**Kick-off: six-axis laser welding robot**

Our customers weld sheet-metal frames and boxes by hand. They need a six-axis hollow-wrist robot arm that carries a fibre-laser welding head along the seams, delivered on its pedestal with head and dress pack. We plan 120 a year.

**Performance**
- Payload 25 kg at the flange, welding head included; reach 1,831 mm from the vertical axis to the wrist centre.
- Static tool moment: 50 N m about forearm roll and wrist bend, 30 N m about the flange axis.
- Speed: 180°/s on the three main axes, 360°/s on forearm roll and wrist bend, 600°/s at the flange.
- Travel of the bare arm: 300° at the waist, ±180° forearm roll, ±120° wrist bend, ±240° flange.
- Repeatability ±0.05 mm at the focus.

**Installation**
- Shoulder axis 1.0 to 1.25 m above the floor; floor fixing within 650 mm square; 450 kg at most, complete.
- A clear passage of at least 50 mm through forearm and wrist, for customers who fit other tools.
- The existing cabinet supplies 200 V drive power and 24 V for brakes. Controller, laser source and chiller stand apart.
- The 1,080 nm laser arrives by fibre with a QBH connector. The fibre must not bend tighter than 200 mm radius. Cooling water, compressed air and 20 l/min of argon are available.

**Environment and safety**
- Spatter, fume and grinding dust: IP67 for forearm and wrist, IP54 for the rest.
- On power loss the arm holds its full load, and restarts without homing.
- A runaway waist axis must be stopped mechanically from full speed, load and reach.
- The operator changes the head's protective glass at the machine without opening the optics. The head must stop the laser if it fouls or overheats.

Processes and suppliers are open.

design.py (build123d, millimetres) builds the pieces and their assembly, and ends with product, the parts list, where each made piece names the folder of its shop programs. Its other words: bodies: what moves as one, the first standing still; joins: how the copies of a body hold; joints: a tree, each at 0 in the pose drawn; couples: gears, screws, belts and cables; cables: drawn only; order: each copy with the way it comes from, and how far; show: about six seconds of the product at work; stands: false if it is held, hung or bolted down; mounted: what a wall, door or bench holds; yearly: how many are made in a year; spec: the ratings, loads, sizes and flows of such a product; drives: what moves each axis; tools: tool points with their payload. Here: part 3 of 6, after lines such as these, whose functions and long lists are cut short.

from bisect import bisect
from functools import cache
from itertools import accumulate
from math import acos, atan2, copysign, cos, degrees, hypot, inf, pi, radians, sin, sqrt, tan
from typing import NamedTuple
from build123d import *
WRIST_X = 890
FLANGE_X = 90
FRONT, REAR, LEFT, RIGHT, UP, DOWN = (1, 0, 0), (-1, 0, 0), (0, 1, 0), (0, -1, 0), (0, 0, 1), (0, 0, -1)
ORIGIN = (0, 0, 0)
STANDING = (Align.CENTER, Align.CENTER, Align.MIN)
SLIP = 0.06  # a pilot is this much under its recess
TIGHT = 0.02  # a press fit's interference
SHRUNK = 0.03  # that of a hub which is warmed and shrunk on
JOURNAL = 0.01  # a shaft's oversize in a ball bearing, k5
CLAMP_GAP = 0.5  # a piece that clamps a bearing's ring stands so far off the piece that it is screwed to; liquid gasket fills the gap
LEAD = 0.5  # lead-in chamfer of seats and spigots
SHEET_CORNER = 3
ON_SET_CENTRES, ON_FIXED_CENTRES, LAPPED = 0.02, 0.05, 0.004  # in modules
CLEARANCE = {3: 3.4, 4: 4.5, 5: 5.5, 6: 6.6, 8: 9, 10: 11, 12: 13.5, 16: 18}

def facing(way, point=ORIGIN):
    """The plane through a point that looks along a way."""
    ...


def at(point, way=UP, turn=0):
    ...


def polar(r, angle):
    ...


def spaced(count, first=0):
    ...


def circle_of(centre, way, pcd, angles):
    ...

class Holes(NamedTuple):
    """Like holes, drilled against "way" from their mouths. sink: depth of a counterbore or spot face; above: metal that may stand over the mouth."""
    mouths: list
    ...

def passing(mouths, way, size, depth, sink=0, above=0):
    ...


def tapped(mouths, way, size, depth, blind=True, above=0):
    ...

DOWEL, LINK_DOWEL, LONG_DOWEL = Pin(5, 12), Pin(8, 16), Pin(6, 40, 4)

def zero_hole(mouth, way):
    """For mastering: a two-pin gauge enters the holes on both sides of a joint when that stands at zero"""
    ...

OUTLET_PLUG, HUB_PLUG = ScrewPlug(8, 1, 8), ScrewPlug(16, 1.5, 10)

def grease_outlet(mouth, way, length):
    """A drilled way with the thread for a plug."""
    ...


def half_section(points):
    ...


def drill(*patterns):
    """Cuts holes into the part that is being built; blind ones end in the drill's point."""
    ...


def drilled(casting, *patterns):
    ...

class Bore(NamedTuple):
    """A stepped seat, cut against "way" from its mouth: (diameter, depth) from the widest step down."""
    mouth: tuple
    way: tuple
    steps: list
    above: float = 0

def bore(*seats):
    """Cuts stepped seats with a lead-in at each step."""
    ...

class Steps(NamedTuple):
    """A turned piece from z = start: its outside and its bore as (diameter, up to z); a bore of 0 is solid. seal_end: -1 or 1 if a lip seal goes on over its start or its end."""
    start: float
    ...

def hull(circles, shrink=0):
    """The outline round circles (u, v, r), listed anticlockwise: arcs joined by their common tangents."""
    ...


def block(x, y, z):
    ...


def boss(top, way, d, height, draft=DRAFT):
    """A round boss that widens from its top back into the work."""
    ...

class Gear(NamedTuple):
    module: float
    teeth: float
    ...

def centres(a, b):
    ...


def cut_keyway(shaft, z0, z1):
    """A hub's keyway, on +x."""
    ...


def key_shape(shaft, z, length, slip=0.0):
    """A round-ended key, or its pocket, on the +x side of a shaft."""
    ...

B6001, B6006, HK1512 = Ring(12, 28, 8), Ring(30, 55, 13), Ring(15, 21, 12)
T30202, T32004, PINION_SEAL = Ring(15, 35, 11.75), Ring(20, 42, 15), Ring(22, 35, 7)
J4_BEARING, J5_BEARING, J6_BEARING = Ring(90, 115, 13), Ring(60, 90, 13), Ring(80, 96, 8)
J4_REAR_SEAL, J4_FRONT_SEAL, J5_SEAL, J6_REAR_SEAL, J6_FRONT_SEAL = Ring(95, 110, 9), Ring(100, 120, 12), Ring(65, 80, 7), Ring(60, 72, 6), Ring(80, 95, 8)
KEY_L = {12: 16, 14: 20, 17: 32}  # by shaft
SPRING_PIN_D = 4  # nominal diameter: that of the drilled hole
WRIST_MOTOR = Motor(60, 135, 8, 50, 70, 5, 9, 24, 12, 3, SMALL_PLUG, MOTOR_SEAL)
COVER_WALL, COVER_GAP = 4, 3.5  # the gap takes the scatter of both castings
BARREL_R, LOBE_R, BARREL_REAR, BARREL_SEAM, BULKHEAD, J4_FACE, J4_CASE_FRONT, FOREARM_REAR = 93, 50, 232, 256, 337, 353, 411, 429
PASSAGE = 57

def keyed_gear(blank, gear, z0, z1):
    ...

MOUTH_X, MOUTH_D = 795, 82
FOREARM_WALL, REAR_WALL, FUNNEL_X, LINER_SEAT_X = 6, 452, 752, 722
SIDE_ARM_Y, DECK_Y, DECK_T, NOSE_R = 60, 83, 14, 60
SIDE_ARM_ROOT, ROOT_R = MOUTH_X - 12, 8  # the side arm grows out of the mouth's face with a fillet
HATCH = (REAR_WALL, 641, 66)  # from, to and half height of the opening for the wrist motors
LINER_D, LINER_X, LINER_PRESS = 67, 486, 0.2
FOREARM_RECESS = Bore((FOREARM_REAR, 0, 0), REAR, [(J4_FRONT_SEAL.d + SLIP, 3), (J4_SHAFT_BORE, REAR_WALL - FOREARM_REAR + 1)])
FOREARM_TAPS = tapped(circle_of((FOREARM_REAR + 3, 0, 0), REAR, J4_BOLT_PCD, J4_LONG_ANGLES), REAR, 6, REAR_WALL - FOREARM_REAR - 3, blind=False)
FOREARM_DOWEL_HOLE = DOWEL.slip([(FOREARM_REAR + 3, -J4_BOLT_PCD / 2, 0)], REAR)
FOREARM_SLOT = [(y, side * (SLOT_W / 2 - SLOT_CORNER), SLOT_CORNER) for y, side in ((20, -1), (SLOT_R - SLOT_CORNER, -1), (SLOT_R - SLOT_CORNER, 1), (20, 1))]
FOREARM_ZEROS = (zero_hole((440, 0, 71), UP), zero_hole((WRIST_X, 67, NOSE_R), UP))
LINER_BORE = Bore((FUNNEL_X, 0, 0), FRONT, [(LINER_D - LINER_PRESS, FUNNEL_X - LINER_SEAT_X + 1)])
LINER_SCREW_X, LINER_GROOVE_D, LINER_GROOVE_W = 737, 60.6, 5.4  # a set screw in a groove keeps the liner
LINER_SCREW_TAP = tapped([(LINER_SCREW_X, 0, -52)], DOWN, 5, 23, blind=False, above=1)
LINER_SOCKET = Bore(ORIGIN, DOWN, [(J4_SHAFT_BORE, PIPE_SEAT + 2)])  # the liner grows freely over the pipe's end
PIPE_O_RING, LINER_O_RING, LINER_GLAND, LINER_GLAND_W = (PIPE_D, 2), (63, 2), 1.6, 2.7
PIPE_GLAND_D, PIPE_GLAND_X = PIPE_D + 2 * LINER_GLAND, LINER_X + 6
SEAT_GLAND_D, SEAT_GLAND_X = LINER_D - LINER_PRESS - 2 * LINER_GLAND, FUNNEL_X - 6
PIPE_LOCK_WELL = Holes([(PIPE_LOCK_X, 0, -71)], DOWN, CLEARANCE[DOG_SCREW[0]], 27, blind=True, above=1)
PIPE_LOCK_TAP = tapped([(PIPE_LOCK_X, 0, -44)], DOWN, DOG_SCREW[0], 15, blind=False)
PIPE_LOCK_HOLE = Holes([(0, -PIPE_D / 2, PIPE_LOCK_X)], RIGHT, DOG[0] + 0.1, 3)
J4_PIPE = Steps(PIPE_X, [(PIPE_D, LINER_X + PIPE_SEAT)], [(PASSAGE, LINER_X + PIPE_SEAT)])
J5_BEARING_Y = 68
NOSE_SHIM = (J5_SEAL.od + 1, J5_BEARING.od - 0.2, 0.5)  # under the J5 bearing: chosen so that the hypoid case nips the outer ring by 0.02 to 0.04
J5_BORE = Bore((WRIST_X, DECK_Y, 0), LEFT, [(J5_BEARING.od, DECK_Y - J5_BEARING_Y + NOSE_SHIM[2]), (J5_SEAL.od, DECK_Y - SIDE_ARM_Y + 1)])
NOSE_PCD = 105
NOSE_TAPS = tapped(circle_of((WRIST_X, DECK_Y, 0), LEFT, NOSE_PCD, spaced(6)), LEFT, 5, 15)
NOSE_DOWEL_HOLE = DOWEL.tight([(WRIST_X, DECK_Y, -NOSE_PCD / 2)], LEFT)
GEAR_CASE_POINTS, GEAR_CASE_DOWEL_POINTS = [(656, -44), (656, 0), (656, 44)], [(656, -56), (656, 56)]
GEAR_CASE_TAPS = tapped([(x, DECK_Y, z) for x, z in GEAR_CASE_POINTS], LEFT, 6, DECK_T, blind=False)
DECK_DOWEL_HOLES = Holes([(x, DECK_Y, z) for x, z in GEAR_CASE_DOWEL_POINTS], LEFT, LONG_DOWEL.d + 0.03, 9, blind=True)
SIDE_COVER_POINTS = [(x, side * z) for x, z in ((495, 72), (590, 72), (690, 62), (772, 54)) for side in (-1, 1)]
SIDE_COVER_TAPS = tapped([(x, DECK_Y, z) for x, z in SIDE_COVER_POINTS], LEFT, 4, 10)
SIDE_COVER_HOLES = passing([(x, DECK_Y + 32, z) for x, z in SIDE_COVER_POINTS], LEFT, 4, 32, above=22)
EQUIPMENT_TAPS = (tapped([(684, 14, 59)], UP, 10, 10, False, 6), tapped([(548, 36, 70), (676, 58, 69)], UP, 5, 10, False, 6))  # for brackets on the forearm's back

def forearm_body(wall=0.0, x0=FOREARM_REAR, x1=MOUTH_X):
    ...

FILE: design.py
def side_arm():
    with BuildPart() as arm:
        with BuildSketch(facing(RIGHT, (0, DECK_Y, 0))):
            with Locations((WRIST_X, 0)):
                Circle(NOSE_R)
                Rectangle(WRIST_X - SIDE_ARM_ROOT, 2 * NOSE_R, align=(Align.MAX, Align.CENTER))
        extrude(amount=DECK_Y - SIDE_ARM_Y)
        with BuildSketch():
            with Locations((MOUTH_X + ROOT_R, SIDE_ARM_Y - ROOT_R)):
                Rectangle(MOUTH_X + ROOT_R - SIDE_ARM_ROOT, ROOT_R, align=(Align.MAX, Align.MIN))
                Circle(ROOT_R, mode=Mode.SUBTRACT)
        extrude(amount=NOSE_R, both=True)
    return arm.part


def forearm_room():
    x0, x1, half = HATCH
    with BuildPart() as room:
        add(forearm_body(FOREARM_WALL) & block((REAR_WALL, LINER_SEAT_X), (-100, DECK_Y - DECK_T), (-100, 100)))
        add(block((LINER_X + 4, LINER_X + 14), (-100, 24), (-100, 100)) - Solid.make_cylinder(LINER_D / 2 + 1, 100, facing(FRONT, (REAR_WALL, 0, 0))), mode=Mode.SUBTRACT)  # the rib that steadies the liner
        with BuildSketch(facing(RIGHT, ((x0 + x1) / 2 + 0.5, DECK_Y + 10, 0))):
            RectangleRounded(x1 - x0 - 1, 2 * half, 4)
        extrude(amount=10 + DECK_T + 14)
        with Locations(at((FUNNEL_X, 0, 0), FRONT)):
            Cone(LINER_D / 2 + 2, MOUTH_D / 2, MOUTH_X - FUNNEL_X, align=STANDING)
    return room.part


def make_forearm():
    with BuildPart() as forearm:
        add(forearm_body())
        split(bisect_by=facing(RIGHT, (0, DECK_Y, 0)))
        add(side_arm())
        add(forearm_room(), mode=Mode.SUBTRACT)
        bore(FOREARM_RECESS, LINER_BORE, J5_BORE)
        extrude(facing(FRONT, (FOREARM_REAR, 0, 0)) * hull(FOREARM_SLOT), REAR_WALL - FOREARM_REAR + 1, dir=FRONT, mode=Mode.SUBTRACT)
        drill(FOREARM_TAPS, FOREARM_DOWEL_HOLE, NOSE_TAPS, NOSE_DOWEL_HOLE, GEAR_CASE_TAPS, DECK_DOWEL_HOLES, SIDE_COVER_TAPS, LINER_SCREW_TAP, *EQUIPMENT_TAPS, *FOREARM_ZEROS,
              PIPE_LOCK_WELL, PIPE_LOCK_TAP)
    return forearm.part


def side_cover_casting(stock=0.0):
    """Its milled rim is bedded in liquid gasket, and a foam gasket seals its front on the pinion carrier."""
    with BuildPart() as cover:
        add(forearm_body())
        add(forearm_body(COVER_WALL) & block((FOREARM_REAR + COVER_WALL, MOUTH_X - COVER_WALL), (0, 200), (-100, 100)), mode=Mode.SUBTRACT)
        add([Solid.make_cylinder(7, 70, facing(LEFT, (x, DECK_Y - 10, z))) & forearm_body(1) for x, z in SIDE_COVER_POINTS])
        add(block((MOUTH_X - 6, MOUTH_X + 1), (0, CARRIER_TOP + 1), (-CARRIER_HALF - 1, CARRIER_HALF + 1)), mode=Mode.SUBTRACT)
        split(bisect_by=facing(LEFT, (0, DECK_Y - stock, 0)))
    return cover.part


def make_side_cover():
    return drilled(side_cover_casting(), SIDE_COVER_HOLES)


def make_liner():
    """Pressed into the mouth's seat."""
    with BuildPart() as liner:
        with BuildSketch():
            Circle(LINER_D / 2)
            Circle(PASSAGE / 2, mode=Mode.SUBTRACT)
        extrude(amount=FUNNEL_X - LINER_X)
        with BuildSketch(Plane.XY.offset(LINER_SCREW_X - LINER_X)):
            Circle(LINER_D)
            Circle(LINER_GROOVE_D / 2, mode=Mode.SUBTRACT)
        extrude(amount=LINER_GROOVE_W / 2, both=True, mode=Mode.SUBTRACT)
        with BuildSketch(Plane.XY.offset(SEAT_GLAND_X - LINER_X)):
            Circle(LINER_D)
            Circle(SEAT_GLAND_D / 2, mode=Mode.SUBTRACT)
        extrude(amount=LINER_GLAND_W / 2, both=True, mode=Mode.SUBTRACT)
        bore(LINER_SOCKET)
        with Locations((0, 0, PIPE_GLAND_X - LINER_X)):
            Cylinder(PIPE_GLAND_D / 2, LINER_GLAND_W, mode=Mode.SUBTRACT)
    return liner.part


def make_j4_pipe():
    """Slid in from the rear, after the cables, until its hole stands over the lock screw."""
    with BuildPart() as pipe:
        revolve(J4_PIPE.profile(), Axis.Z)
        drill(PIPE_LOCK_HOLE)
    return pipe.part


# ---------------------------------------------------------------- Wrist drives in the forearm
# Pieces that lie along the forearm are drawn along z; x is left, y is up.

WRIST_PINION, WRIST_WHEEL = Gear(1, 18), Gear(1, 40)
J5_HYPOID, J6_HYPOID = 30, 7.5  # 60 : 2 and 45 : 6

BEVEL_PINION, BEVEL_RING, BEVEL_FACE = Gear(1.5, 22, LAPPED), Gear(1.5, 55, LAPPED), 9
SHAFT_XY = {"J5": (104, 22), "J6": (107, -22)}
MOTOR_ANGLE = {"J5": 160, "J6": 200}
MOTOR_XY = {j: tuple(a + b for a, b in zip(SHAFT_XY[j], polar(centres(WRIST_PINION, WRIST_WHEEL), MOTOR_ANGLE[j]))) for j in SHAFT_XY}
MOTOR_X, GEAR_CASE_X, CHAMBER_X, SHAFT_BEARING_X, GEAR_CASE_STEP, GEAR_CASE_END = 605, 613, 635, 637, 640, 668
GEAR_CASE_OUTLINE = [(45, -58), (55, -63), (115, -63), (132, -42), (132, 42), (115, 63), (55, 63), (45, 58)]
GEAR_CHAMBERS = [[(*SHAFT_XY[j], WRIST_WHEEL.radius(1) + 1.5), (*MOTOR_XY[j], WRIST_PINION.radius(1) + 2)] for j in SHAFT_XY]
SHAFT_BORES = [Bore((*xy, CHAMBER_X), DOWN, [(B6001.od - TIGHT, SHAFT_BEARING_X + B6001.width - CHAMBER_X), (22, GEAR_CASE_END - CHAMBER_X + 1)]) for xy in SHAFT_XY.values()]
MOTOR_PLATE_POINTS, MOTOR_PLATE_DOWEL_POINTS = [(78, 0), (124, 0), (115, -53), (115, 53)], [(124, -43), (124, 43)]
MOTOR_PLATE_TAPS = tapped([(x, y, GEAR_CASE_X) for x, y in MOTOR_PLATE_POINTS], DOWN, 4, 11)
MOTOR_PLATE_HOLES = passing([(x, y, MOTOR_X) for x, y in MOTOR_PLATE_POINTS], DOWN, 4, GEAR_CASE_X - MOTOR_X, sink=4.5)
MOTOR_PLATE_DOWEL_HOLES = Holes([(x, y, MOTOR_X) for x, y in MOTOR_PLATE_DOWEL_POINTS], DOWN, DOWEL.d + 0.03, GEAR_CASE_X - MOTOR_X)
GEAR_CASE_DOWEL_HOLES = DOWEL.tight([(x, y, GEAR_CASE_X) for x, y in MOTOR_PLATE_DOWEL_POINTS], DOWN)
MOTOR_PILOTS = [Bore((*xy, MOTOR_X), DOWN, [(WRIST_MOTOR.pilot, GEAR_CASE_X - MOTOR_X + 1)]) for xy in MOTOR_XY.values()]
WRIST_MOTOR_TAPS = tapped([p for xy in MOTOR_XY.values() for p in WRIST_MOTOR.corners((*xy, MOTOR_X), DOWN)], DOWN, 5, GEAR_CASE_X - MOTOR_X, blind=False)
TIP_RELIEFS = Holes([(x, y, GEAR_CASE_X) for x, y, _ in WRIST_MOTOR_TAPS.mouths if x < DECK_Y or abs(y) > WRIST_MOTOR.pcd / 2], DOWN, CLEARANCE[5], 2, blind=True)  # for the motors' screws
GEAR_CASE_HOLES = passing([(DECK_Y + 30, z, x) for x, z in GEAR_CASE_POINTS], FRONT, 6, 30, above=20)
LONG_DOWEL_HOLES = Holes([(DECK_Y + 30, z, x) for x, z in GEAR_CASE_DOWEL_POINTS], FRONT, LONG_DOWEL.d - TIGHT, 30, sink_d=9, above=12)  # the dowels are pulled to free the drives
# The two chambers are one grease room; grease goes in over the J5 wheel and out under the J6 wheel.
GEAR_CASE_INLET, GEAR_CASE_OUTLET = (tapped([(x + 14, y + copysign(12, y), GEAR_CASE_END)], UP, 6, 8) for x, y in SHAFT_XY.values())
GEAR_CASE_WAYS = Holes(GEAR_CASE_INLET.mouths + GEAR_CASE_OUTLET.mouths, UP, 5, GEAR_CASE_END - CHAMBER_X)
WHEEL_Z = (618, 628)
WRIST_PINION_BLANK = Steps(WRIST_MOTOR.shoulder, [(2 * WRIST_PINION.radius(1), WRIST_MOTOR.reach + 0.5)], [(WRIST_MOTOR.shaft, WRIST_MOTOR.reach + 0.5)])
WRIST_WHEEL_BLANK = Steps(WHEEL_Z[0], [(2 * WRIST_WHEEL.radius(1), WHEEL_Z[1]), (18, SHAFT_BEARING_X)], [(B6001.d, SHAFT_BEARING_X)])
# A clamped single-disc coupling joins each drive shaft to its pinion without play, and carries the shaft's front end.
COUPLING_X, COUPLING_D, COUPLING_HUB, COUPLING_L, COUPLING_BORE, COUPLING_SLIT = 724, 39, 14, 34, 12, 1.5
COUPLING_HOLES = passing([(5, 12.5, z) for z in (COUPLING_HUB / 2, COUPLING_L - COUPLING_HUB / 2)], FRONT, 4, 5, above=14)
COUPLING_TAPS = tapped([(-COUPLING_SLIT / 2, y, z) for _, y, z in COUPLING_HOLES.mouths], FRONT, 4, 16, blind=False)
DRIVE_SHAFT = Steps(WHEEL_Z[0] + 0.5, [(B6001.d - 0.02, SHAFT_BEARING_X), (B6001.d + JOURNAL, SHAFT_BEARING_X + B6001.width), (16, COUPLING_X - 2), (COUPLING_BORE, COUPLING_X + COUPLING_HUB)])
DRIVE_SHAFT_KEY = WHEEL_Z[0] + 9.5
DRIVE_SHAFT_TAP = tapped([(0, 0, DRIVE_SHAFT.start)], DOWN, 4, 10)
# Each hypoid pinion runs in two tapered roller bearings, back to back on a web of the carrier. A shim under its collar sets the tooth contact; the lock nut then sets the preload.
CARRIER_X, CARRIER_FLANGE_X, HYPOID_CASE_X = 766, MOUTH_X + 2, 826
CARRIER_HALF, CARRIER_TOP, CARRIER_FLANGE_TOP, CARRIER_CORNER, CARRIER_WEB_BORE = 44, 128, 133, 8, 28
PINION_SHIM, PINION_SLEEVE, LOCK_NUT = (15.1, 21, 0.5), (T30202.d + 0.04, PINION_SEAL.d, 9), (T30202.d, 25, 5)
PINION_CUPS = (CARRIER_X + PINION_SLEEVE[2] + T30202.width, HYPOID_CASE_X - 1 - T30202.width)  # where their backs lie
PINION_THREAD = (CARRIER_X - LOCK_NUT[2] - 1, CARRIER_X + 2)
CARRIER_REAR_BORES = [Bore((*xy, CARRIER_X), DOWN, [(T30202.od, PINION_CUPS[0] - CARRIER_X)]) for xy in SHAFT_XY.values()]
CARRIER_FRONT_BORES = [Bore((*xy, HYPOID_CASE_X), UP, [(T30202.od, HYPOID_CASE_X - PINION_CUPS[1]), (CARRIER_WEB_BORE, HYPOID_CASE_X - PINION_CUPS[0] + 1)]) for xy in SHAFT_XY.values()]
CARRIER_POINTS, CARRIER_DOWEL_POINTS = ([(x, side * 52) for x in xs for side in (-1, 1)] for xs in ((92, 116), (104,)))
CARRIER_HOLES = passing([(x, y, CARRIER_FLANGE_X) for x, y in CARRIER_POINTS], DOWN, 6, HYPOID_CASE_X - CARRIER_FLANGE_X, sink=8)
CARRIER_DOWEL_HOLES = DOWEL.slip([(x, y, HYPOID_CASE_X) for x, y in CARRIER_DOWEL_POINTS], UP)
GASKET_T = 3  # foam, squeezed to 2
HYPOID_CASE_TOP, HYPOID_CHAMBER, LID_ANGLES = 125, 92, (-135, -90, -30, 30, 90, 135)
HYPOID_SHOULDER_X, LID_ROOM = 846, 2 * NOSE_R + 1  # behind the lid the case rises to the carrier's full face, so that both bearing bores have a sealing land all round
PINION_BORES = [Bore((HYPOID_CASE_X, *yz), REAR, [(23, 34)]) for yz in SHAFT_XY.values()]
HYPOID_FLOOR = DECK_Y + 4  # the chamber's floor carries the spigot that clamps the J5 bearing
HYPOID_BORE = Bore((WRIST_X, HYPOID_CASE_TOP, 0), LEFT, [(HYPOID_CHAMBER, HYPOID_CASE_TOP - HYPOID_FLOOR), (J5_SEAL.od, HYPOID_CASE_TOP - DECK_Y + 3)])
NOSE_HOLES = passing(circle_of((WRIST_X, HYPOID_CASE_TOP, 0), LEFT, NOSE_PCD, spaced(6)), LEFT, 5, HYPOID_CASE_TOP - DECK_Y, sink=10)
LID_TAPS = tapped(circle_of((WRIST_X, HYPOID_CASE_TOP, 0), LEFT, NOSE_PCD, LID_ANGLES), LEFT, 5, 13)
CARRIER_TAPS = tapped([(HYPOID_CASE_X, y, z) for y, z in CARRIER_POINTS], REAR, 6, 16)
HYPOID_CASE_DOWEL_HOLES = (DOWEL.slip(NOSE_DOWEL_HOLE.mouths, RIGHT), DOWEL.tight([(HYPOID_CASE_X, y, z) for y, z in CARRIER_DOWEL_POINTS], REAR))
HYPOID_BAND, HYPOID_HEAD, RING_BORE = (33, 44), 6.8, 37  # radii of the rings' teeth and of the pinions'; the J5 ring's bore
J5_HUB_END, J5_RING_WEB, J5_RING_PCD = J5_BEARING_Y + J5_BEARING.width, 91, 51
J5_RING_HOLES = passing(circle_of((0, 0, J5_RING_WEB), UP, J5_RING_PCD, spaced(12)), UP, 4, J5_RING_WEB - J5_HUB_END, sink=4)._replace(sink_d=7.6)  # narrow counterbores leave a wall to the dowel holes
# Four spring dowels between the screws hold the ring without play, and give to the scatter of its holes. They are driven into the wrist once the shim is chosen, slots in the line of the load;
# the screws draw the ring on, and a punch through its holes frees it
J5_DOWEL_ANGLES, J5_DOWEL_GRIP = spaced(4, 15), 10
J5_RING_DOWEL_HOLES = Holes(circle_of((0, 0, J5_RING_WEB), UP, J5_RING_PCD, J5_DOWEL_ANGLES), UP, SPRING_PIN_D, J5_RING_WEB - J5_HUB_END)
J5_SHIM_HOLES = J5_RING_HOLES._replace(mouths=J5_RING_HOLES.mouths + J5_RING_DOWEL_HOLES.mouths)
# The bevel pinion is cut on its shank, which runs in a tapered roller bearing in the wrist and another in the gear lid. The hollow cross shaft is shrunk on it and carries the J6 ring.
# Each shim sets one thing, in this order: the bevel's tooth contact, the bevel's backlash (0.012, or 0.12 at the focus), J5's backlash, the J6 hypoid's, the bearings' preload.
CROSS_SHIM, J5_SHIM, J6_SHIM, LID_SHIM = (20.1, 28, 1), (T32004.od + 0.4, 70, 0.5), (17.5, 34.5, 0.5), (28, 34.9, 0.5)
CROSS_BEARING_Y, CROSS_D, CROSS_FLANGE, CROSS_END, J6_RING_BACK, J6_RING_PCD = 54, 17, 35, 108.5, 122, 27
CROSS_SHAFT = Steps(CROSS_BEARING_Y + T32004.width, [(30, 84), (CROSS_FLANGE - SLIP, CROSS_END)], [(CROSS_D, CROSS_END)])
CROSS_KEY = (CROSS_SHAFT.start + CROSS_END) / 2
CROSS_TAPS = tapped(circle_of((0, 0, CROSS_END), UP, J6_RING_PCD, spaced(8)[1:]), UP, 4, 10)
J6_RING_HOLES = passing([(x, y, J6_RING_BACK) for x, y, _ in CROSS_TAPS.mouths], UP, 4, J6_RING_BACK - CROSS_END, sink=5, above=1)
LID_CUP_Y = J6_RING_BACK + 1 + T30202.width
LID_T, LID_BOSS, LID_FLOOR = 8, (52, 15), LID_CUP_Y + LID_SHIM[2] - HYPOID_CASE_TOP
GEAR_LID = Steps(-2, [(HYPOID_CHAMBER - SLIP, 0), (2 * NOSE_R, LID_T), LID_BOSS], [(HYPOID_CHAMBER - 10, 0), (T30202.od, LID_FLOOR), (LID_SHIM[0], 12), (0, LID_BOSS[1])])
LID_HOLES = passing(circle_of((0, 0, LID_T), UP, NOSE_PCD, LID_ANGLES), UP, 5, LID_T, sink=5)
LID_NIPPLE = tapped([(-35, 0, LID_T)], UP, 6, LID_T, blind=False)
BEVEL_FRONT = 33


def make_motor_plate():
    with BuildPart() as plate:
        with BuildSketch(Plane.XY.offset(MOTOR_X)):
            Polygon(*GEAR_CASE_OUTLINE, align=None)
        extrude(amount=GEAR_CASE_X - MOTOR_X)
        bore(*MOTOR_PILOTS)
        drill(MOTOR_PLATE_HOLES, WRIST_MOTOR_TAPS, MOTOR_PLATE_DOWEL_HOLES)
    return plate.part


def make_wrist_gear_case():
    with BuildPart() as case:
        with BuildSketch(Plane.XY.offset(GEAR_CASE_X)):
            Polygon(*GEAR_CASE_OUTLINE, align=None)
        extrude(amount=GEAR_CASE_END - GEAR_CASE_X)
        add(block((0, DECK_Y), (-100, 100), (GEAR_CASE_STEP, GEAR_CASE_END)), mode=Mode.SUBTRACT)  # the step that rests on the forearm's deck
        for circles in GEAR_CHAMBERS:
            extrude(Pos(0, 0, GEAR_CASE_X) * hull(circles), CHAMBER_X - GEAR_CASE_X, dir=UP, mode=Mode.SUBTRACT)
        bore(*SHAFT_BORES)
        drill(MOTOR_PLATE_TAPS, GEAR_CASE_DOWEL_HOLES, TIP_RELIEFS, GEAR_CASE_HOLES, LONG_DOWEL_HOLES, GEAR_CASE_WAYS, GEAR_CASE_INLET, GEAR_CASE_OUTLET)
    return case.part


def make_wrist_pinion():
    return keyed_gear(WRIST_PINION_BLANK, WRIST_PINION, WRIST_PINION_BLANK.start, WRIST_PINION_BLANK.outside[0][1])


def make_wrist_wheel():
    return keyed_gear(WRIST_WHEEL_BLANK, WRIST_WHEEL, *WHEEL_Z)


def make_drive_shaft():
    with BuildPart() as shaft:
        revolve(DRIVE_SHAFT.profile(), Axis.Z)
        add(key_shape(12, DRIVE_SHAFT_KEY, KEY_L[12]), mode=Mode.SUBTRACT)
        drill(DRIVE_SHAFT_TAP)
    return shaft.part


def make_coupling():
    """Two slit hubs and the disc pack between them."""
    far = COUPLING_L - COUPLING_HUB
    with BuildPart() as coupling:
        revolve(Steps(0, [(COUPLING_D, COUPLING_HUB), (COUPLING_D - 5, far), (COUPLING_D, COUPLING_L)], [(COUPLING_BORE, COUPLING_HUB), (COUPLING_BORE + 4, far), (COUPLING_BORE, COUPLING_L)]).profile(), Axis.Z)
        add([block((-COUPLING_SLIT / 2, COUPLING_SLIT / 2), (0, COUPLING_D), (z, z + COUPLING_HUB)) for z in (0, far)], mode=Mode.SUBTRACT)
        drill(COUPLING_HOLES, COUPLING_TAPS)
    return coupling.part


def make_hypoid_case():
    with BuildPart() as case:
        with BuildSketch(facing(RIGHT, (0, HYPOID_CASE_TOP, 0))):
            with Locations((WRIST_X, 0)):
                Circle(NOSE_R)
                Rectangle(WRIST_X - HYPOID_CASE_X, 2 * NOSE_R, align=(Align.MAX, Align.CENTER))
        extrude(amount=HYPOID_CASE_TOP - DECK_Y)
        with BuildSketch(facing(RIGHT, (WRIST_X, CARRIER_FLANGE_TOP, 0))):
            with Locations((HYPOID_CASE_X - WRIST_X, 0)):
                Rectangle(HYPOID_SHOULDER_X - HYPOID_CASE_X, 2 * NOSE_R, align=(Align.MIN, Align.CENTER))
            Circle(LID_ROOM / 2, mode=Mode.SUBTRACT)
        extrude(amount=CARRIER_FLANGE_TOP - HYPOID_CASE_TOP)
        with Locations(at((WRIST_X, J5_HUB_END, 0), LEFT)):
            Cylinder((J5_BEARING.od - SLIP) / 2, DECK_Y - J5_HUB_END, align=STANDING)  # clamps the J5 bearing
        bore(HYPOID_BORE, *PINION_BORES)
        drill(NOSE_HOLES, LID_TAPS, CARRIER_TAPS, *HYPOID_CASE_DOWEL_HOLES)
    return case.part


def carrier_waist(gap=0.0):
    """The carrier's section behind its flange; it runs on below the deck."""
    with BuildSketch() as waist:
        RectangleRounded(2 * (CARRIER_TOP + gap), 2 * (CARRIER_HALF + gap), CARRIER_CORNER)
    return waist.sketch


def make_pinion_carrier():
    with BuildPart() as carrier:
        extrude(Pos(0, 0, CARRIER_X) * carrier_waist(), CARRIER_FLANGE_X - CARRIER_X)
        split(bisect_by=facing(FRONT, (DECK_Y, 0, 0)))
        add(block((DECK_Y, CARRIER_FLANGE_TOP), (-NOSE_R, NOSE_R), (CARRIER_FLANGE_X, HYPOID_CASE_X)))
        bore(*CARRIER_REAR_BORES, *CARRIER_FRONT_BORES)
        drill(CARRIER_HOLES, CARRIER_DOWEL_HOLES)
    return carrier.part


def make_carrier_gasket():
    with BuildPart() as gasket:
        add(block((DECK_Y, CARRIER_FLANGE_TOP), (-NOSE_R, NOSE_R), (0, GASKET_T)))
        extrude(carrier_waist(), GASKET_T, mode=Mode.SUBTRACT)
    return gasket.part


def make_gear_lid():
    with BuildPart() as lid:
        revolve(GEAR_LID.profile(), Axis.Z)
        drill(LID_HOLES, LID_NIPPLE)
    return lid.part


def make_hypoid_pinion():
    # Drawn to its pitch surface, without teeth
    collar = PINION_CUPS[1] + T30202.width + PINION_SHIM[2]
    with BuildPart() as pinion:
        revolve(Steps(COUPLING_X + COUPLING_L - COUPLING_HUB, [(COUPLING_BORE, PINION_THREAD[0]), (T30202.d, collar), (PINION_SHIM[1], collar + 4.5), (T30202.d, 842), (2 * HYPOID_HEAD, 866)]).profile(), Axis.Z)
    return pinion.part


def make_lock_nut():
    """M15 x 1, slotted for a hook spanner."""
    d, od, width = LOCK_NUT
    with BuildPart() as nut:
        with BuildSketch():
            Circle(od / 2)
            Circle(d / 2, mode=Mode.SUBTRACT)
            with PolarLocations(od / 2, 4):
                Rectangle(4, 4, mode=Mode.SUBTRACT)
        extrude(amount=width)
    return nut.part


def make_j5_hypoid_ring():
    """Its hub clamps the J5 bearing; its pilot only centres it."""
    # Drawn to its pitch surface, without teeth
    (r0, r1), top, pilot = HYPOID_BAND, SHAFT_XY["J5"][0] - HYPOID_HEAD - 0.2, (T32004.od - SLIP) / 2
    start, seat, relief, back = J5_HUB_END - 4, J5_HUB_END + J5_SHIM[2], J5_SEAL.od / 2 - 1, HYPOID_FLOOR + 1
    with BuildPart() as ring:
        revolve(half_section([(RING_BORE / 2, start), (pilot - LEAD, start), (pilot, start + LEAD), (pilot, seat), (35, seat), (35, 86), (relief, 86), (relief, back), (r1, back),
                              (r1, top), (r0, top), (r0 - 2, J5_RING_WEB), (RING_BORE / 2, J5_RING_WEB)]), Axis.Z)
        drill(J5_RING_HOLES, J5_RING_DOWEL_HOLES)
    return ring.part


def holed_shim(size, holes):
    with BuildPart() as shim:
        with BuildSketch():
            Circle(size[1] / 2)
            Circle(size[0] / 2, mode=Mode.SUBTRACT)
            with Locations(*[(x, y) for x, y, _ in holes.mouths]):
                Circle(holes.d / 2, mode=Mode.SUBTRACT)
        extrude(amount=size[2])
    return shim.part


def plain_shim(size):
    with BuildPart() as shim:
        with BuildSketch():
            Circle(size[1] / 2)
            Circle(size[0] / 2, mode=Mode.SUBTRACT)
        extrude(amount=size[2])
    return shim.part


def make_nose_shim():
    return plain_shim(NOSE_SHIM)


def make_j5_shim():
    return holed_shim(J5_SHIM, J5_SHIM_HOLES)


def make_j6_shim():
    return holed_shim(J6_SHIM, J6_RING_HOLES)


def make_j6_hypoid_ring():
    """Centred on the cross shaft's flange; the lid's bearing stands on its back."""
    # Drawn to its pitch surface, without teeth
    (r0, r1), face, seat = HYPOID_BAND, SHAFT_XY["J6"][0] + HYPOID_HEAD + 0.2, CROSS_END + J6_SHIM[2]
    hole, recess = T30202.d / 2 + 0.25, CROSS_FLANGE / 2
    with BuildPart() as ring:
        revolve(half_section([(hole, seat), (recess, seat), (recess, seat - 3), (recess + LEAD, seat - 3.5), (22, seat - 3.5), (22, face + 2), (r0 - 2, face + 2), (r0, face), (r1, face),
                              (r1, J6_RING_BACK), (12, J6_RING_BACK), (12, J6_RING_BACK + 1), (hole, J6_RING_BACK + 1)]), Axis.Z)
        drill(J6_RING_HOLES)
    return ring.part


def make_cross_shaft():
    with BuildPart() as shaft:
        revolve(CROSS_SHAFT.profile(), Axis.Z)
        cut_keyway(CROSS_D, CROSS_SHAFT.start, CROSS_END)
        drill(CROSS_TAPS)
    return shaft.part


def bevel_cone(gear, mate):
    """A bevel gear whose apex is the origin: (radius, z) at so many millimetres over the pitch cone and a share of the cone's length."""
    angle = atan2(gear.teeth, mate.teeth)
    inner = 1 - BEVEL_FACE / hypot(gear.radius(), mate.radius())
    return (lambda over, share: (share * (gear.radius() + over * cos(angle)), share * (mate.radius() - over * sin(angle)))), inner, angle


def add_bevel_teeth(gear, mate):
    spot, inner, angle = bevel_cone(gear, mate)
    virtual = gear._replace(teeth=gear.teeth / cos(angle))
    flank = [(r * cos(virtual.half_angle(r)) - virtual.radius(), r * sin(virtual.half_angle(r))) for r in map(virtual.radius, (-1.6, -0.7, 0, 0.5, 0.95))]
    outline = [(over, -half) for over, half in flank] + flank[::-1]
    ends = [Wire.make_polygon([(spot(over, share)[0], share * half, spot(over, share)[1]) for over, half in outline]) for share in (inner, 1)]
    with PolarLocations(0, gear.teeth):
        add(Solid.make_loft(ends, ruled=True))


def make_bevel_pinion():
    spot, inner, _ = bevel_cone(BEVEL_PINION, BEVEL_RING)
    root, hub = -1.25 * BEVEL_PINION.module, CROSS_BEARING_Y - CROSS_SHIM[2]
    with BuildPart() as pinion:
        revolve(half_section([(0, BEVEL_FRONT), (spot(root, inner - 0.012)[0], BEVEL_FRONT), spot(root, 1.012), (14.5, 45), (14.5, hub), (0, hub)]), Axis.Z)
        revolve(Steps(hub - 1, [(T32004.d + JOURNAL, CROSS_SHAFT.start - 0.5), (CROSS_D + SHRUNK, CROSS_END - 0.5), (T30202.d + JOURNAL, LID_CUP_Y - 0.5)]).profile(), Axis.Z)
        add_bevel_teeth(BEVEL_PINION, BEVEL_RING)
        add(key_shape(CROSS_D, CROSS_KEY, KEY_L[CROSS_D]), mode=Mode.SUBTRACT)
    return pinion.part


# ---------------------------------------------------------------- Wrist and flange
# What turns about J6 is drawn along z, from the wrist's centre.

WRIST_R, WRIST_REAR, WRIST_FRONT, J6_BEARING_X, J6_RETAINER_END = 57, -30, 58, 48, 76
WRIST_PROFILE = [(37.5, WRIST_REAR), (42, WRIST_REAR + 4), (48, 0), (53, 16), (WRIST_R, 38), (WRIST_R, WRIST_FRONT)]
WRIST_ROOM = [(33, WRIST_REAR), (33, 4), (44, 11), (44, WRIST_FRONT)]
WRIST_BOSS_D, WRIST_SHOULDER = 74, SIDE_ARM_Y - 1
WRIST_NECK_Y, WRIST_NECK_H, WRIST_NECK_DRAFT = 44, 24, 10  # the boss flares into the body, and is undercut only behind it
J5_SPIGOT_END = J5_HUB_END - CLAMP_GAP
J5_SPIGOT = Steps(WRIST_SHOULDER, [(J5_BEARING.d, J5_SPIGOT_END)])
SEAL_TRACK = (J5_BEARING.d + 0.04, J5_SEAL.d, J5_BEARING_Y - WRIST_SHOULDER)  # a hard sleeve under the J5 seal's lip
WRIST_OUTLET = tapped([(30, 0, -55.5)], DOWN, OUTLET_PLUG.d, 12, blind=False, above=1)._replace(fine=OUTLET_PLUG.pitch)
BEVEL_SHIM = (J6_BEARING.od - 5, J6_BEARING.od - 0.2, 0.5)  # under the J6 bearing: it moves the flange and the bevel ring into mesh
J6_SEAT_DEPTH = WRIST_FRONT - J6_BEARING_X + BEVEL_SHIM[2]
J6_BORE = Bore((WRIST_FRONT, 0, 0), FRONT, [(J6_BEARING.od, J6_SEAT_DEPTH), (BEVEL_SHIM[0], J6_SEAT_DEPTH + 5.5)])
J6_SEAL_BORE = Bore((WRIST_REAR, 0, 0), REAR, [(J6_REAR_SEAL.od, J6_REAR_SEAL.width + 1)])
CROSS_BORE = Bore((0, J5_SPIGOT_END, 0), LEFT, [(T32004.od, J5_SPIGOT_END - CROSS_BEARING_Y), (38, J5_SPIGOT_END - 25)])
J5_RING_TAPS = tapped(circle_of((0, J5_SPIGOT_END, 0), LEFT, J5_RING_PCD, spaced(12)), LEFT, 4, 12)
WRIST_DOWEL_HOLES = Holes(circle_of((0, J5_SPIGOT_END, 0), LEFT, J5_RING_PCD, J5_DOWEL_ANGLES), LEFT, SPRING_PIN_D, J5_DOWEL_GRIP + 1, blind=True)
WRIST_ZERO = zero_hole((0, 52, WRIST_BOSS_D / 2), UP)
J6_RETAINER_PCD, J6_RETAINER_ANGLES, FLANGE_PCD = 105, spaced(12, 15), 68
J6_RETAINER_TAPS = tapped(circle_of((WRIST_FRONT, 0, 0), FRONT, J6_RETAINER_PCD, J6_RETAINER_ANGLES), FRONT, 3, 8)
J6_RETAINER = Steps(J6_BEARING_X + J6_BEARING.width, [(J6_BEARING.od - SLIP, WRIST_FRONT + CLAMP_GAP), (2 * WRIST_R, J6_RETAINER_END)], [(J6_BEARING.od - 5, 61), (86, 67), (J6_FRONT_SEAL.od, J6_RETAINER_END)])
J6_RETAINER_HOLES = passing(circle_of((0, 0, J6_RETAINER_END), UP, J6_RETAINER_PCD, J6_RETAINER_ANGLES), UP, 3, J6_RETAINER_END - WRIST_FRONT - CLAMP_GAP, sink=4.5)
SLEEVE_D, SLEEVE_END = 60, 57
WRIST_SLEEVE = Steps(WRIST_REAR, [(SLEEVE_D, SLEEVE_END)], [(PASSAGE, SLEEVE_END)])
TOOL_FLANGE = Steps(J6_BEARING_X - 3, [(J6_BEARING.d, J6_BEARING_X + J6_BEARING.width), (85, 60), (J6_FRONT_SEAL.d, FLANGE_X)], [(SLEEVE_D + SLIP, SLEEVE_END), (PASSAGE, FLANGE_X)])
FLANGE_HOLES = passing(circle_of((0, 0, FLANGE_X), UP, FLANGE_PCD, spaced(6)), UP, 4, FLANGE_X - TOOL_FLANGE.start, sink=15)
TOOL_ANGLES, TOOL_DOWEL_ANGLE = [a for a in spaced(6, 30) if a != 90], 90
TOOL_TAPS = tapped(circle_of((0, 0, FLANGE_X), UP, FLANGE_PCD, TOOL_ANGLES), UP, 5, 11)
TOOL_DOWEL_HOLE = DOWEL.tight(circle_of((0, 0, FLANGE_X), UP, FLANGE_PCD, [TOOL_DOWEL_ANGLE]), UP)
J6_ZERO = zero_hole((0, WRIST_R, 67), LEFT)  # the gauge's other pin is the flange's dowel
BEVEL_RING_FLOOR = TOOL_FLANGE.start - CLAMP_GAP
BEVEL_RING_TAPS = tapped(circle_of((0, 0, BEVEL_RING_FLOOR), UP, FLANGE_PCD, spaced(6)), UP, 4, 12)


def wrist_skin(stock=0.0):
    with BuildPart() as skin:
        with Locations(at(ORIGIN, FRONT)):
            add(Solid.revolve(half_section([(0, WRIST_REAR), *WRIST_PROFILE[:-1], (WRIST_R, WRIST_FRONT + stock), (0, WRIST_FRONT + stock)]), 360, Axis.Z))
        with Locations(at(ORIGIN, LEFT)):
            add(Solid.revolve(half_section([(0, 37), (WRIST_BOSS_D / 2 - 7, 37), (WRIST_BOSS_D / 2, WRIST_NECK_Y), (WRIST_BOSS_D / 2, WRIST_SHOULDER), (0, WRIST_SHOULDER)]), 360, Axis.Z))
        add(boss((0, WRIST_NECK_Y, 0), LEFT, WRIST_BOSS_D, WRIST_NECK_H, WRIST_NECK_DRAFT) & block((WRIST_PROFILE[1][1], WRIST_FRONT), (0, WRIST_R), (-WRIST_R, WRIST_R)))
    return skin.part


def wrist_room(past=0.0):
    (r0, x0), *middle, (r1, x1) = WRIST_ROOM
    return Solid.revolve(half_section([(0, x0 - past), (r0, x0 - past), *middle, (r1, x1 + past), (0, x1 + past)]), 360, Axis.Z).moved(at(ORIGIN, FRONT))


def make_wrist_housing():
    with BuildPart() as housing:
        add(wrist_skin())
        with Locations(at(ORIGIN, LEFT)):
            add(Solid.revolve(J5_SPIGOT.profile(), 360, Axis.Z))
        add(wrist_room(1), mode=Mode.SUBTRACT)
        bore(J6_BORE, J6_SEAL_BORE, CROSS_BORE)
        drill(J5_RING_TAPS, WRIST_DOWEL_HOLES, J6_RETAINER_TAPS, WRIST_OUTLET, WRIST_ZERO)
    return housing.part


def make_bevel_shim():
    return plain_shim(BEVEL_SHIM)


def make_j6_retainer():
    with BuildPart() as retainer:
        revolve(J6_RETAINER.profile(), Axis.Z)
        drill(J6_RETAINER_HOLES, J6_ZERO)
    return retainer.part


def make_tool_flange():
    with BuildPart() as flange:
        revolve(TOOL_FLANGE.profile(), Axis.Z)
        drill(FLANGE_HOLES, TOOL_TAPS, TOOL_DOWEL_HOLE)
    return flange.part


def make_wrist_sleeve():
    """Keeps the grease out of the passage; bonded into the flange with retaining compound."""
    with BuildPart() as sleeve:
        revolve(WRIST_SLEEVE.profile(), Axis.Z)
    return sleeve.part


def make_bevel_ring():
    spot, inner, _ = bevel_cone(BEVEL_RING, BEVEL_PINION)
    root, hole, recess = -1.25 * BEVEL_RING.module, SLEEVE_D / 2 + 0.5, (J6_BEARING.d + SLIP) / 2
    with BuildPart() as ring:
        revolve(half_section([(hole, spot(root, inner - 0.012)[1]), spot(root, inner - 0.012), spot(root, 1.012), (42.5, 23), (42.5, J6_BEARING_X), (recess, J6_BEARING_X), (recess, BEVEL_RING_FLOOR), (hole, BEVEL_RING_FLOOR)]), Axis.Z)
        add_bevel_teeth(BEVEL_RING, BEVEL_PINION)
        drill(BEVEL_RING_TAPS)
    return ring.part


# ---------------------------------------------------------------- Welding head
# Drawn from the flange's face: x out of the flange, z along the beam toward the fibre.

BRACKET_X, BRACKET_OUTLINE = (-3, 9), [(0, 0, 46), (20, -268, 28), (48, -72, 14), (48, -6, 14)]
BRACKET_WINDOW = [(16, -182, 18), (16, -112, 18)]  # lightens it, behind the column
BEAM_X, BEAM_Y = 41, 25
BLOCK_X, BLOCK_W, BLOCK_Z = 86, 70, (-82, 8)
BODY_X, BODY_W, BODY_Z, BODY_CORNER = 119, 110, (-350, -200), 9
BEAM_BORE, LENS_D, LENS_T, COLUMN_D, COLUMN_SPIGOT, SPIGOT_L = 22, 25, 3, 46, 34, 12
GLASS_D, GLASS_T, FOCAL_LENGTHS = 30, 2, (100, 200)  # the focus lies 15 below the nozzle
# A fixed glass closes the optics while the drawer is out. The beam is under 9 wide there, so its way narrows to an eye
FIXED_GLASS, FIXED_GLASS_SINK, EYE_D, EYE_Z = (20, 2), 0.5, 16, BODY_Z[0] + 18
LENS_O_RING, GLASS_O_RING, CUSHION = (22, 1.5), (25, 1.5), 1.2  # O-rings press lenses and window on their seats
BRACKET_RECESS = Bore((BRACKET_X[0], 0, 0), REAR, [(J6_FRONT_SEAL.d + SLIP, -BRACKET_X[0])])
BRACKET_HOLES = passing(circle_of((BRACKET_X[1], 0, 0), FRONT, FLANGE_PCD, TOOL_ANGLES), FRONT, 5, BRACKET_X[1], sink=5.5)
BRACKET_DOWEL_HOLE = Holes(circle_of((BRACKET_X[1], 0, 0), FRONT, FLANGE_PCD, [TOOL_DOWEL_ANGLE]), FRONT, DOWEL.d + 0.03, BRACKET_X[1])
BLOCK_POINTS = [(BEAM_Y + y, z) for y in (-27, 27) for z in (-6, -68)]
BLOCK_TAPS = tapped([(BRACKET_X[1], y, z) for y, z in BLOCK_POINTS], FRONT, 6, BRACKET_X[1] - BRACKET_X[0], blind=False)
BLOCK_HOLES = passing([(BLOCK_X, y, z) for y, z in BLOCK_POINTS], FRONT, 6, BLOCK_X - BRACKET_X[1], sink=20)
BODY_POINTS = [(y, z) for y in (4, 38) for z in (-218, -272)]
BODY_HOLES = passing([(BRACKET_X[0], y, z) for y, z in BODY_POINTS], REAR, 6, BRACKET_X[1] - BRACKET_X[0])
BODY_TAPS = tapped([(BRACKET_X[1], y, z) for y, z in BODY_POINTS], REAR, 6, 11)
FIBRE_PILOT, FIBRE_PCD, FIBRE_FLANGE = 30, 44, 6
FIBRE_BORE = Bore((BEAM_X, BEAM_Y, BLOCK_Z[1]), UP, [(FIBRE_PILOT, 4)])
FIBRE_TAPS = tapped(circle_of(FIBRE_BORE.mouth, UP, FIBRE_PCD, spaced(4, 45)), UP, 4, 8)
FIBRE_HOLES = passing(circle_of((0, 0, FIBRE_FLANGE), UP, FIBRE_PCD, spaced(4, 45)), UP, 4, FIBRE_FLANGE)
LENS_STEPS = [(COLUMN_SPIGOT, SPIGOT_L), (LENS_D + 0.1, SPIGOT_L + CUSHION + LENS_T)]
COLLIMATOR_BORE, FOCUS_BORE = Bore((BEAM_X, BEAM_Y, BLOCK_Z[0]), DOWN, LENS_STEPS), Bore((BEAM_X, BEAM_Y, BODY_Z[1]), UP, LENS_STEPS)
BLOCK_BEAM, BODY_BEAM = (Holes([(BEAM_X, BEAM_Y, z1)], UP, BEAM_BORE, z1 - z0) for z0, z1 in (BLOCK_Z, (EYE_Z, BODY_Z[1])))
WATER_X, WATER_Z = 77, -34
WATER_TAPS = tapped([(WATER_X, BEAM_Y + y, BLOCK_Z[1]) for y in (-13, 13)], UP, 6, 7)
WATER_WAYS = Holes(WATER_TAPS.mouths, UP, 5, BLOCK_Z[1] - WATER_Z + 2, blind=True)
WATER_CROSS_WAY = grease_outlet((WATER_X, BEAM_Y + BLOCK_W / 2, WATER_Z), LEFT, BLOCK_W / 2 + 14)
COLUMN = Steps(BODY_Z[1] - SPIGOT_L, [(COLUMN_SPIGOT - SLIP, BODY_Z[1]), (COLUMN_D, BLOCK_Z[0]), (COLUMN_SPIGOT - SLIP, BLOCK_Z[0] + SPIGOT_L)], [(BEAM_BORE, BLOCK_Z[0] + SPIGOT_L)])
# A set screw in a groove locks each end of the column, pressed home, so that the optics are one closed unit
COLUMN_GROOVE_D, COLUMN_GROOVE_W, COLUMN_GROOVES = 31, 5.2, (BODY_Z[1] - SPIGOT_L / 2, BLOCK_Z[0] + SPIGOT_L / 2)
BODY_LOCK_TAP, BLOCK_LOCK_TAP = (tapped([(BRACKET_X[1], BEAM_Y, z)], REAR, 5, BEAM_X - BRACKET_X[1] - COLUMN_SPIGOT / 2 + 1, blind=False) for z in COLUMN_GROOVES)
# Water passes the focusing lens too
BODY_WATER_X, BODY_WATER_Z, BODY_WATER_PITCH = 59, BODY_Z[1] - 26, 54
BODY_WATER_TAPS = tapped([(BODY_WATER_X, BEAM_Y + side * BODY_WATER_PITCH / 2, BODY_Z[1]) for side in (-1, 1)], UP, 6, 7)
BODY_WATER_WAYS = Holes(BODY_WATER_TAPS.mouths, UP, 5, BODY_Z[1] - BODY_WATER_Z, blind=True)
BODY_CROSS_WAY = grease_outlet((BODY_WATER_X, BEAM_Y + BODY_W / 2, BODY_WATER_Z), LEFT, (BODY_W + BODY_WATER_PITCH) / 2 + 1)
BAY_X, BAY_SIZE, BAY_CORNER = 66, (72, 122), 11  # the bay for the monitor board
BODY_MIDDLE = sum(BODY_Z) / 2
HEAD_LID_T, HEAD_LID_SIZE = 2, (BODY_W - 2 * BODY_CORNER, BODY_Z[1] - BODY_Z[0])
HEAD_LID_POINTS = [(y, z) for y in (-41, 41) for z in (-68, 0, 68)]
LID_GASKET_T, LID_GAP = 1, 0.8  # the gasket, free and squeezed
HEAD_LID_TAPS = tapped([(BODY_X, BEAM_Y + y, BODY_MIDDLE + z) for y, z in HEAD_LID_POINTS], FRONT, 4, 9)
HEAD_LID_HOLES = passing([(y, z, HEAD_LID_T) for y, z in HEAD_LID_POINTS], UP, 4, HEAD_LID_T)
BOARD_SIZE, BOARD_T, BOARD_RISE, BOARD_POINTS = (50, 70), 1.6, 6, [(y, z) for y in (-20, 20) for z in (-30, 30)]
BOARD_SOCKET, BOARD_SOCKET_H, PHOTODIODE = (6, 20), 7, (0, -20)
SCATTER_WINDOW = (8, 2)
SCATTER_HOLE = Holes([(BAY_X, BEAM_Y + PHOTODIODE[0], BODY_MIDDLE + PHOTODIODE[1])], FRONT, 4, BAY_X - BEAM_X - 8, sink_d=SCATTER_WINDOW[0] + 0.1, sink=SCATTER_WINDOW[1])
BOARD_TAPS = tapped([(BAY_X, BEAM_Y + y, BODY_MIDDLE + z) for y, z in BOARD_POINTS], FRONT, 3, 7)
BOARD_HOLES = Holes([(y, z, BOARD_T) for y, z in BOARD_POINTS], UP, 3.2, BOARD_T)

GLAND_TAP = tapped([(98, BEAM_Y + 12, BODY_Z[1])], UP, 16, (BODY_Z[1] - BODY_Z[0] - BAY_SIZE[1]) / 2, blind=False)._replace(fine=1.5)
# The cover glass lies in a drawer, which runs in a channel under the body and comes out to the right. Drawer, window plate and air knife are drawn from the beam
UNDERSIDE = (BEAM_X, BEAM_Y, BODY_Z[0])
CHANNEL_W, CHANNEL_H, DRAWER_PLAY, DRAWER_L = 38, 10, 0.1, 68
DRAWER_T = CHANNEL_H - DRAWER_PLAY
# The O-ring lies captive in a groove under the glass, and presses a PTFE ring on top of the glass against the channel's roof. Only that ring slides, on its two 20 degree ramps.
GLASS_RING_T, GLASS_RING_RAMP, GLASS_FLOAT, GLASS_GROOVE_W, CHANNEL_LEAD = 2, (1.4, 0.5), 0.1, 2, 1
GLASS_Z = CHANNEL_H - GLASS_RING_T - GLASS_T
GLASS_BORE = Bore((0, 0, DRAWER_T), UP, [(GLASS_D + 0.1, DRAWER_T - GLASS_Z + GLASS_FLOAT)])
GLASS_RING_OUTSIDE, GLASS_RING_INSIDE = ([(d / 2, 0), (d / 2, GLASS_RING_T - GLASS_RING_RAMP[1]), (d / 2 + way * GLASS_RING_RAMP[0], GLASS_RING_T)] for d, way in ((GLASS_D, -1), (BEAM_BORE, 1)))
CHANNEL_MOUTH = [(BEAM_X + side * (CHANNEL_W / 2 - 3), BEAM_Y - BODY_W / 2, BODY_Z[0] + CHANNEL_H) for side in (-1, 1)]
FIXED_GLASS_BORE = Bore((*UNDERSIDE[:2], CHANNEL_MOUTH[0][2]), DOWN, [(FIXED_GLASS[0] + 0.1, FIXED_GLASS[1] + FIXED_GLASS_SINK), (EYE_D, EYE_Z - CHANNEL_MOUTH[0][2] + 1)])
DRAWER_BEAM, DRAWER_GRIP = Holes([(0, 0, DRAWER_T)], UP, BEAM_BORE, DRAWER_T), Holes([(0, 6.5 - DRAWER_L, DRAWER_T)], UP, 6, DRAWER_T)
THUMB_L = 16
THUMB_TAP = tapped([(BRACKET_X[1], BEAM_Y - 28, BODY_Z[0] + CHANNEL_H / 2)], REAR, 4, BEAM_X - BRACKET_X[1] - CHANNEL_W / 2, blind=False)
WINDOW_PLATE_T, WINDOW_PLATE_W, WINDOW_PLATE_Y = 4, 62, (-BODY_W / 2, 30)
KNIFE_POINTS, WINDOW_PLATE_POINTS = ([(x, y) for x in (-25, 25)] for y in (-41, 21))
KNIFE_TAPS, WINDOW_PLATE_TAPS = (tapped([(BEAM_X + x, BEAM_Y + y, BODY_Z[0]) for x, y in points], DOWN, 4, depth)
                                 for points, depth in ((KNIFE_POINTS, 11), (WINDOW_PLATE_POINTS, 9.5)))  # the plate's threads stop short of the bay
WINDOW_PLATE_HOLES = passing([(x, y, -WINDOW_PLATE_T) for x, y in KNIFE_POINTS + WINDOW_PLATE_POINTS], DOWN, 4, WINDOW_PLATE_T)
# A slit as wide as the window blows across an open gap. In the shelf below it the shield gas, 20 l/min, enters a closed ring chamber round the nozzle's neck,
# and goes down eight holes into the cup at its tip. Only the beam's small orifice joins that cup to the jet, which draws off 3.5 l/min at most.
KNIFE_Y, KNIFE_LIP, KNIFE_H, JET_GAP = (-52, 14), -22, 32, 16
SLIT_W, SLIT_H, PLENUM_Y, PLENUM_W, PLENUM_DEPTH = 24, 0.5, -29, 8, 12
KNIFE_HOLES = passing([(x, y, -KNIFE_H) for x, y in KNIFE_POINTS], DOWN, 4, KNIFE_H, sink=4.5)
KNIFE_INLET, GAS_INLET = tapped([(0, KNIFE_Y[0], -8)], RIGHT, 6, 7), tapped([(-WINDOW_PLATE_W / 2, 0, -JET_GAP - 6.5)], REAR, 6, 7)
KNIFE_WAYS = (Holes(KNIFE_INLET.mouths, RIGHT, 5, PLENUM_Y - KNIFE_Y[0]), Holes(GAS_INLET.mouths, REAR, 5, WINDOW_PLATE_W / 2 - 6))
NECK_D, NOZZLE_STUB, NOZZLE_RELIEF, NOZZLE_L, NOZZLE_CUP = 8, 6, (16.4, 2), 14, (16, 6)
NECK_HOLE = Holes([(0, 0, -KNIFE_H)], DOWN, NECK_D + 0.1, KNIFE_H - JET_GAP)
NOZZLE_TAP = tapped([(0, 0, -KNIFE_H)], DOWN, 18, 8)._replace(fine=1)
NOZZLE_OUTSIDE = [(NECK_D / 2 - 0.3, -NECK_HOLE.depth), (NECK_D / 2, 0.3 - NECK_HOLE.depth), (NECK_D / 2, -NOZZLE_STUB), (NOZZLE_TAP.d / 2 - LEAD, -NOZZLE_STUB),
                  (NOZZLE_TAP.d / 2, LEAD - NOZZLE_STUB), (NOZZLE_TAP.d / 2, 0), (12, 0), (12, 7), (9.5, NOZZLE_L)]
NOZZLE_BORE = Holes([(0, 0, -NECK_HOLE.depth)], DOWN, 6, NECK_HOLE.depth + 4, blind=True)
NOZZLE_ORIFICE = Holes([(0, 0, NOZZLE_L)], UP, 3.5, NOZZLE_L - 3, sink_d=NOZZLE_CUP[0], sink=NOZZLE_CUP[1])
NOZZLE_GAS_HOLES = Holes(circle_of((0, 0, NOZZLE_L - NOZZLE_CUP[1]), UP, 12, spaced(8)), UP, 2.5, NOZZLE_L - NOZZLE_CUP[1] + NOZZLE_STUB)
SENSOR_AT, SENSOR_SIZE, SENSOR_PITCH = (80, BEAM_Y + BODY_W / 2, -270), (56, 104, 44), 120  # the seam sensor on the head's left side
SENSOR_TAPS = tapped([(*SENSOR_AT[:2], SENSOR_AT[2] + side * SENSOR_PITCH / 2) for side in (-1, 1)], LEFT, 5, 9)
SENSOR_HOLES = passing([(0, side * SENSOR_PITCH / 2, 5) for side in (-1, 1)], UP, 5, 5)


def make_head_bracket():
    with BuildPart() as bracket:
        extrude(facing(FRONT, (BRACKET_X[0], 0, 0)) * hull(BRACKET_OUTLINE), BRACKET_X[1] - BRACKET_X[0], dir=FRONT)
        extrude(facing(FRONT, (BRACKET_X[0], 0, 0)) * hull(BRACKET_WINDOW), BRACKET_X[1] - BRACKET_X[0], dir=FRONT, mode=Mode.SUBTRACT)
        bore(BRACKET_RECESS)
        drill(BRACKET_HOLES, BRACKET_DOWEL_HOLE, BLOCK_TAPS, BODY_HOLES)
    return bracket.part


def make_collimator_block():
    with BuildPart() as collimator:
        add(block((BRACKET_X[1], BLOCK_X), (BEAM_Y - BLOCK_W / 2, BEAM_Y + BLOCK_W / 2), BLOCK_Z))
        bore(FIBRE_BORE, COLLIMATOR_BORE)
        drill(BLOCK_BEAM, BLOCK_HOLES, FIBRE_TAPS, WATER_TAPS, WATER_WAYS, *WATER_CROSS_WAY, BLOCK_LOCK_TAP)
    return collimator.part


def make_beam_column():
    with BuildPart() as column:
        revolve(COLUMN.profile(), Axis.Z)
        with BuildSketch(*[Plane.XY.offset(z) for z in COLUMN_GROOVES]):
            Circle(COLUMN_D / 2)
            Circle(COLUMN_GROOVE_D / 2, mode=Mode.SUBTRACT)
        extrude(amount=COLUMN_GROOVE_W / 2, both=True, mode=Mode.SUBTRACT)
    return column.part


def make_head_body():
    with BuildPart() as body:
        add(block((BRACKET_X[1], BODY_X), (BEAM_Y - BODY_W / 2, BEAM_Y + BODY_W / 2), BODY_Z))
        chamfer(body.edges().filter_by(Axis.Z), BODY_CORNER)
        with BuildSketch(facing(FRONT, (BAY_X, BEAM_Y, BODY_MIDDLE))):
            RectangleRounded(*BAY_SIZE, BAY_CORNER)
        extrude(amount=BODY_X - BAY_X, mode=Mode.SUBTRACT)
        with BuildSketch(Plane(UNDERSIDE)):
            SlotCenterPoint((0, -BODY_W / 2), (0, 0), CHANNEL_W)
        extrude(amount=CHANNEL_H, mode=Mode.SUBTRACT)
        loft([Pos(0, 0, CHANNEL_MOUTH[0][2] + CHANNEL_LEAD - r) * hull([(x, y, r) for x, y, _ in CHANNEL_MOUTH]) for r in (CHANNEL_LEAD, 0.05)], mode=Mode.SUBTRACT)
        bore(FOCUS_BORE, FIXED_GLASS_BORE)
        drill(BODY_BEAM, BODY_TAPS, HEAD_LID_TAPS, BOARD_TAPS, SCATTER_HOLE, GLAND_TAP, KNIFE_TAPS, WINDOW_PLATE_TAPS, THUMB_TAP, SENSOR_TAPS, BODY_LOCK_TAP, BODY_WATER_TAPS, BODY_WATER_WAYS, *BODY_CROSS_WAY)
    return body.part


def make_head_lid():
    with BuildPart() as lid:
        with BuildSketch():
            RectangleRounded(*HEAD_LID_SIZE, SHEET_CORNER)
        extrude(amount=HEAD_LID_T)
        drill(HEAD_LID_HOLES)
    return lid.part


def make_lid_gasket():
    with BuildPart() as gasket:
        with BuildSketch():
            RectangleRounded(*HEAD_LID_SIZE, SHEET_CORNER)
            RectangleRounded(*BAY_SIZE, BAY_CORNER, mode=Mode.SUBTRACT)
            with Locations(*HEAD_LID_POINTS):
                Circle(HEAD_LID_HOLES.d / 2, mode=Mode.SUBTRACT)
        extrude(amount=LID_GASKET_T)
    return gasket.part


def make_monitor_board():
    with BuildPart() as board:
        Box(*BOARD_SIZE, BOARD_T, align=STANDING)
        drill(BOARD_HOLES)
    return board.part


def make_window_drawer():
    with BuildPart() as drawer:
        with BuildSketch():
            Circle(CHANNEL_W / 2 - DRAWER_PLAY)
            Rectangle(CHANNEL_W - 2 * DRAWER_PLAY, DRAWER_L, align=(Align.CENTER, Align.MAX))
        extrude(amount=DRAWER_T)
        bore(GLASS_BORE)
        with BuildSketch(Plane.XY.offset(GLASS_Z)):
            Circle((sum(GLASS_O_RING) + GLASS_GROOVE_W) / 2)
            Circle((sum(GLASS_O_RING) - GLASS_GROOVE_W) / 2, mode=Mode.SUBTRACT)
        extrude(amount=-CUSHION, mode=Mode.SUBTRACT)
        drill(DRAWER_BEAM, DRAWER_GRIP)
    return drawer.part


def make_glass_ring():
    with BuildPart() as ring:
        revolve(half_section(GLASS_RING_OUTSIDE + GLASS_RING_INSIDE[::-1]), Axis.Z)
    return ring.part


def make_thumb_screw():
    """DIN 464, M4."""
    with BuildPart() as screw:
        revolve(Steps(-THUMB_L, [(THUMB_TAP.d, 0), (8, 6), (16, 9.5)]).profile(), Axis.Z)
    return screw.part
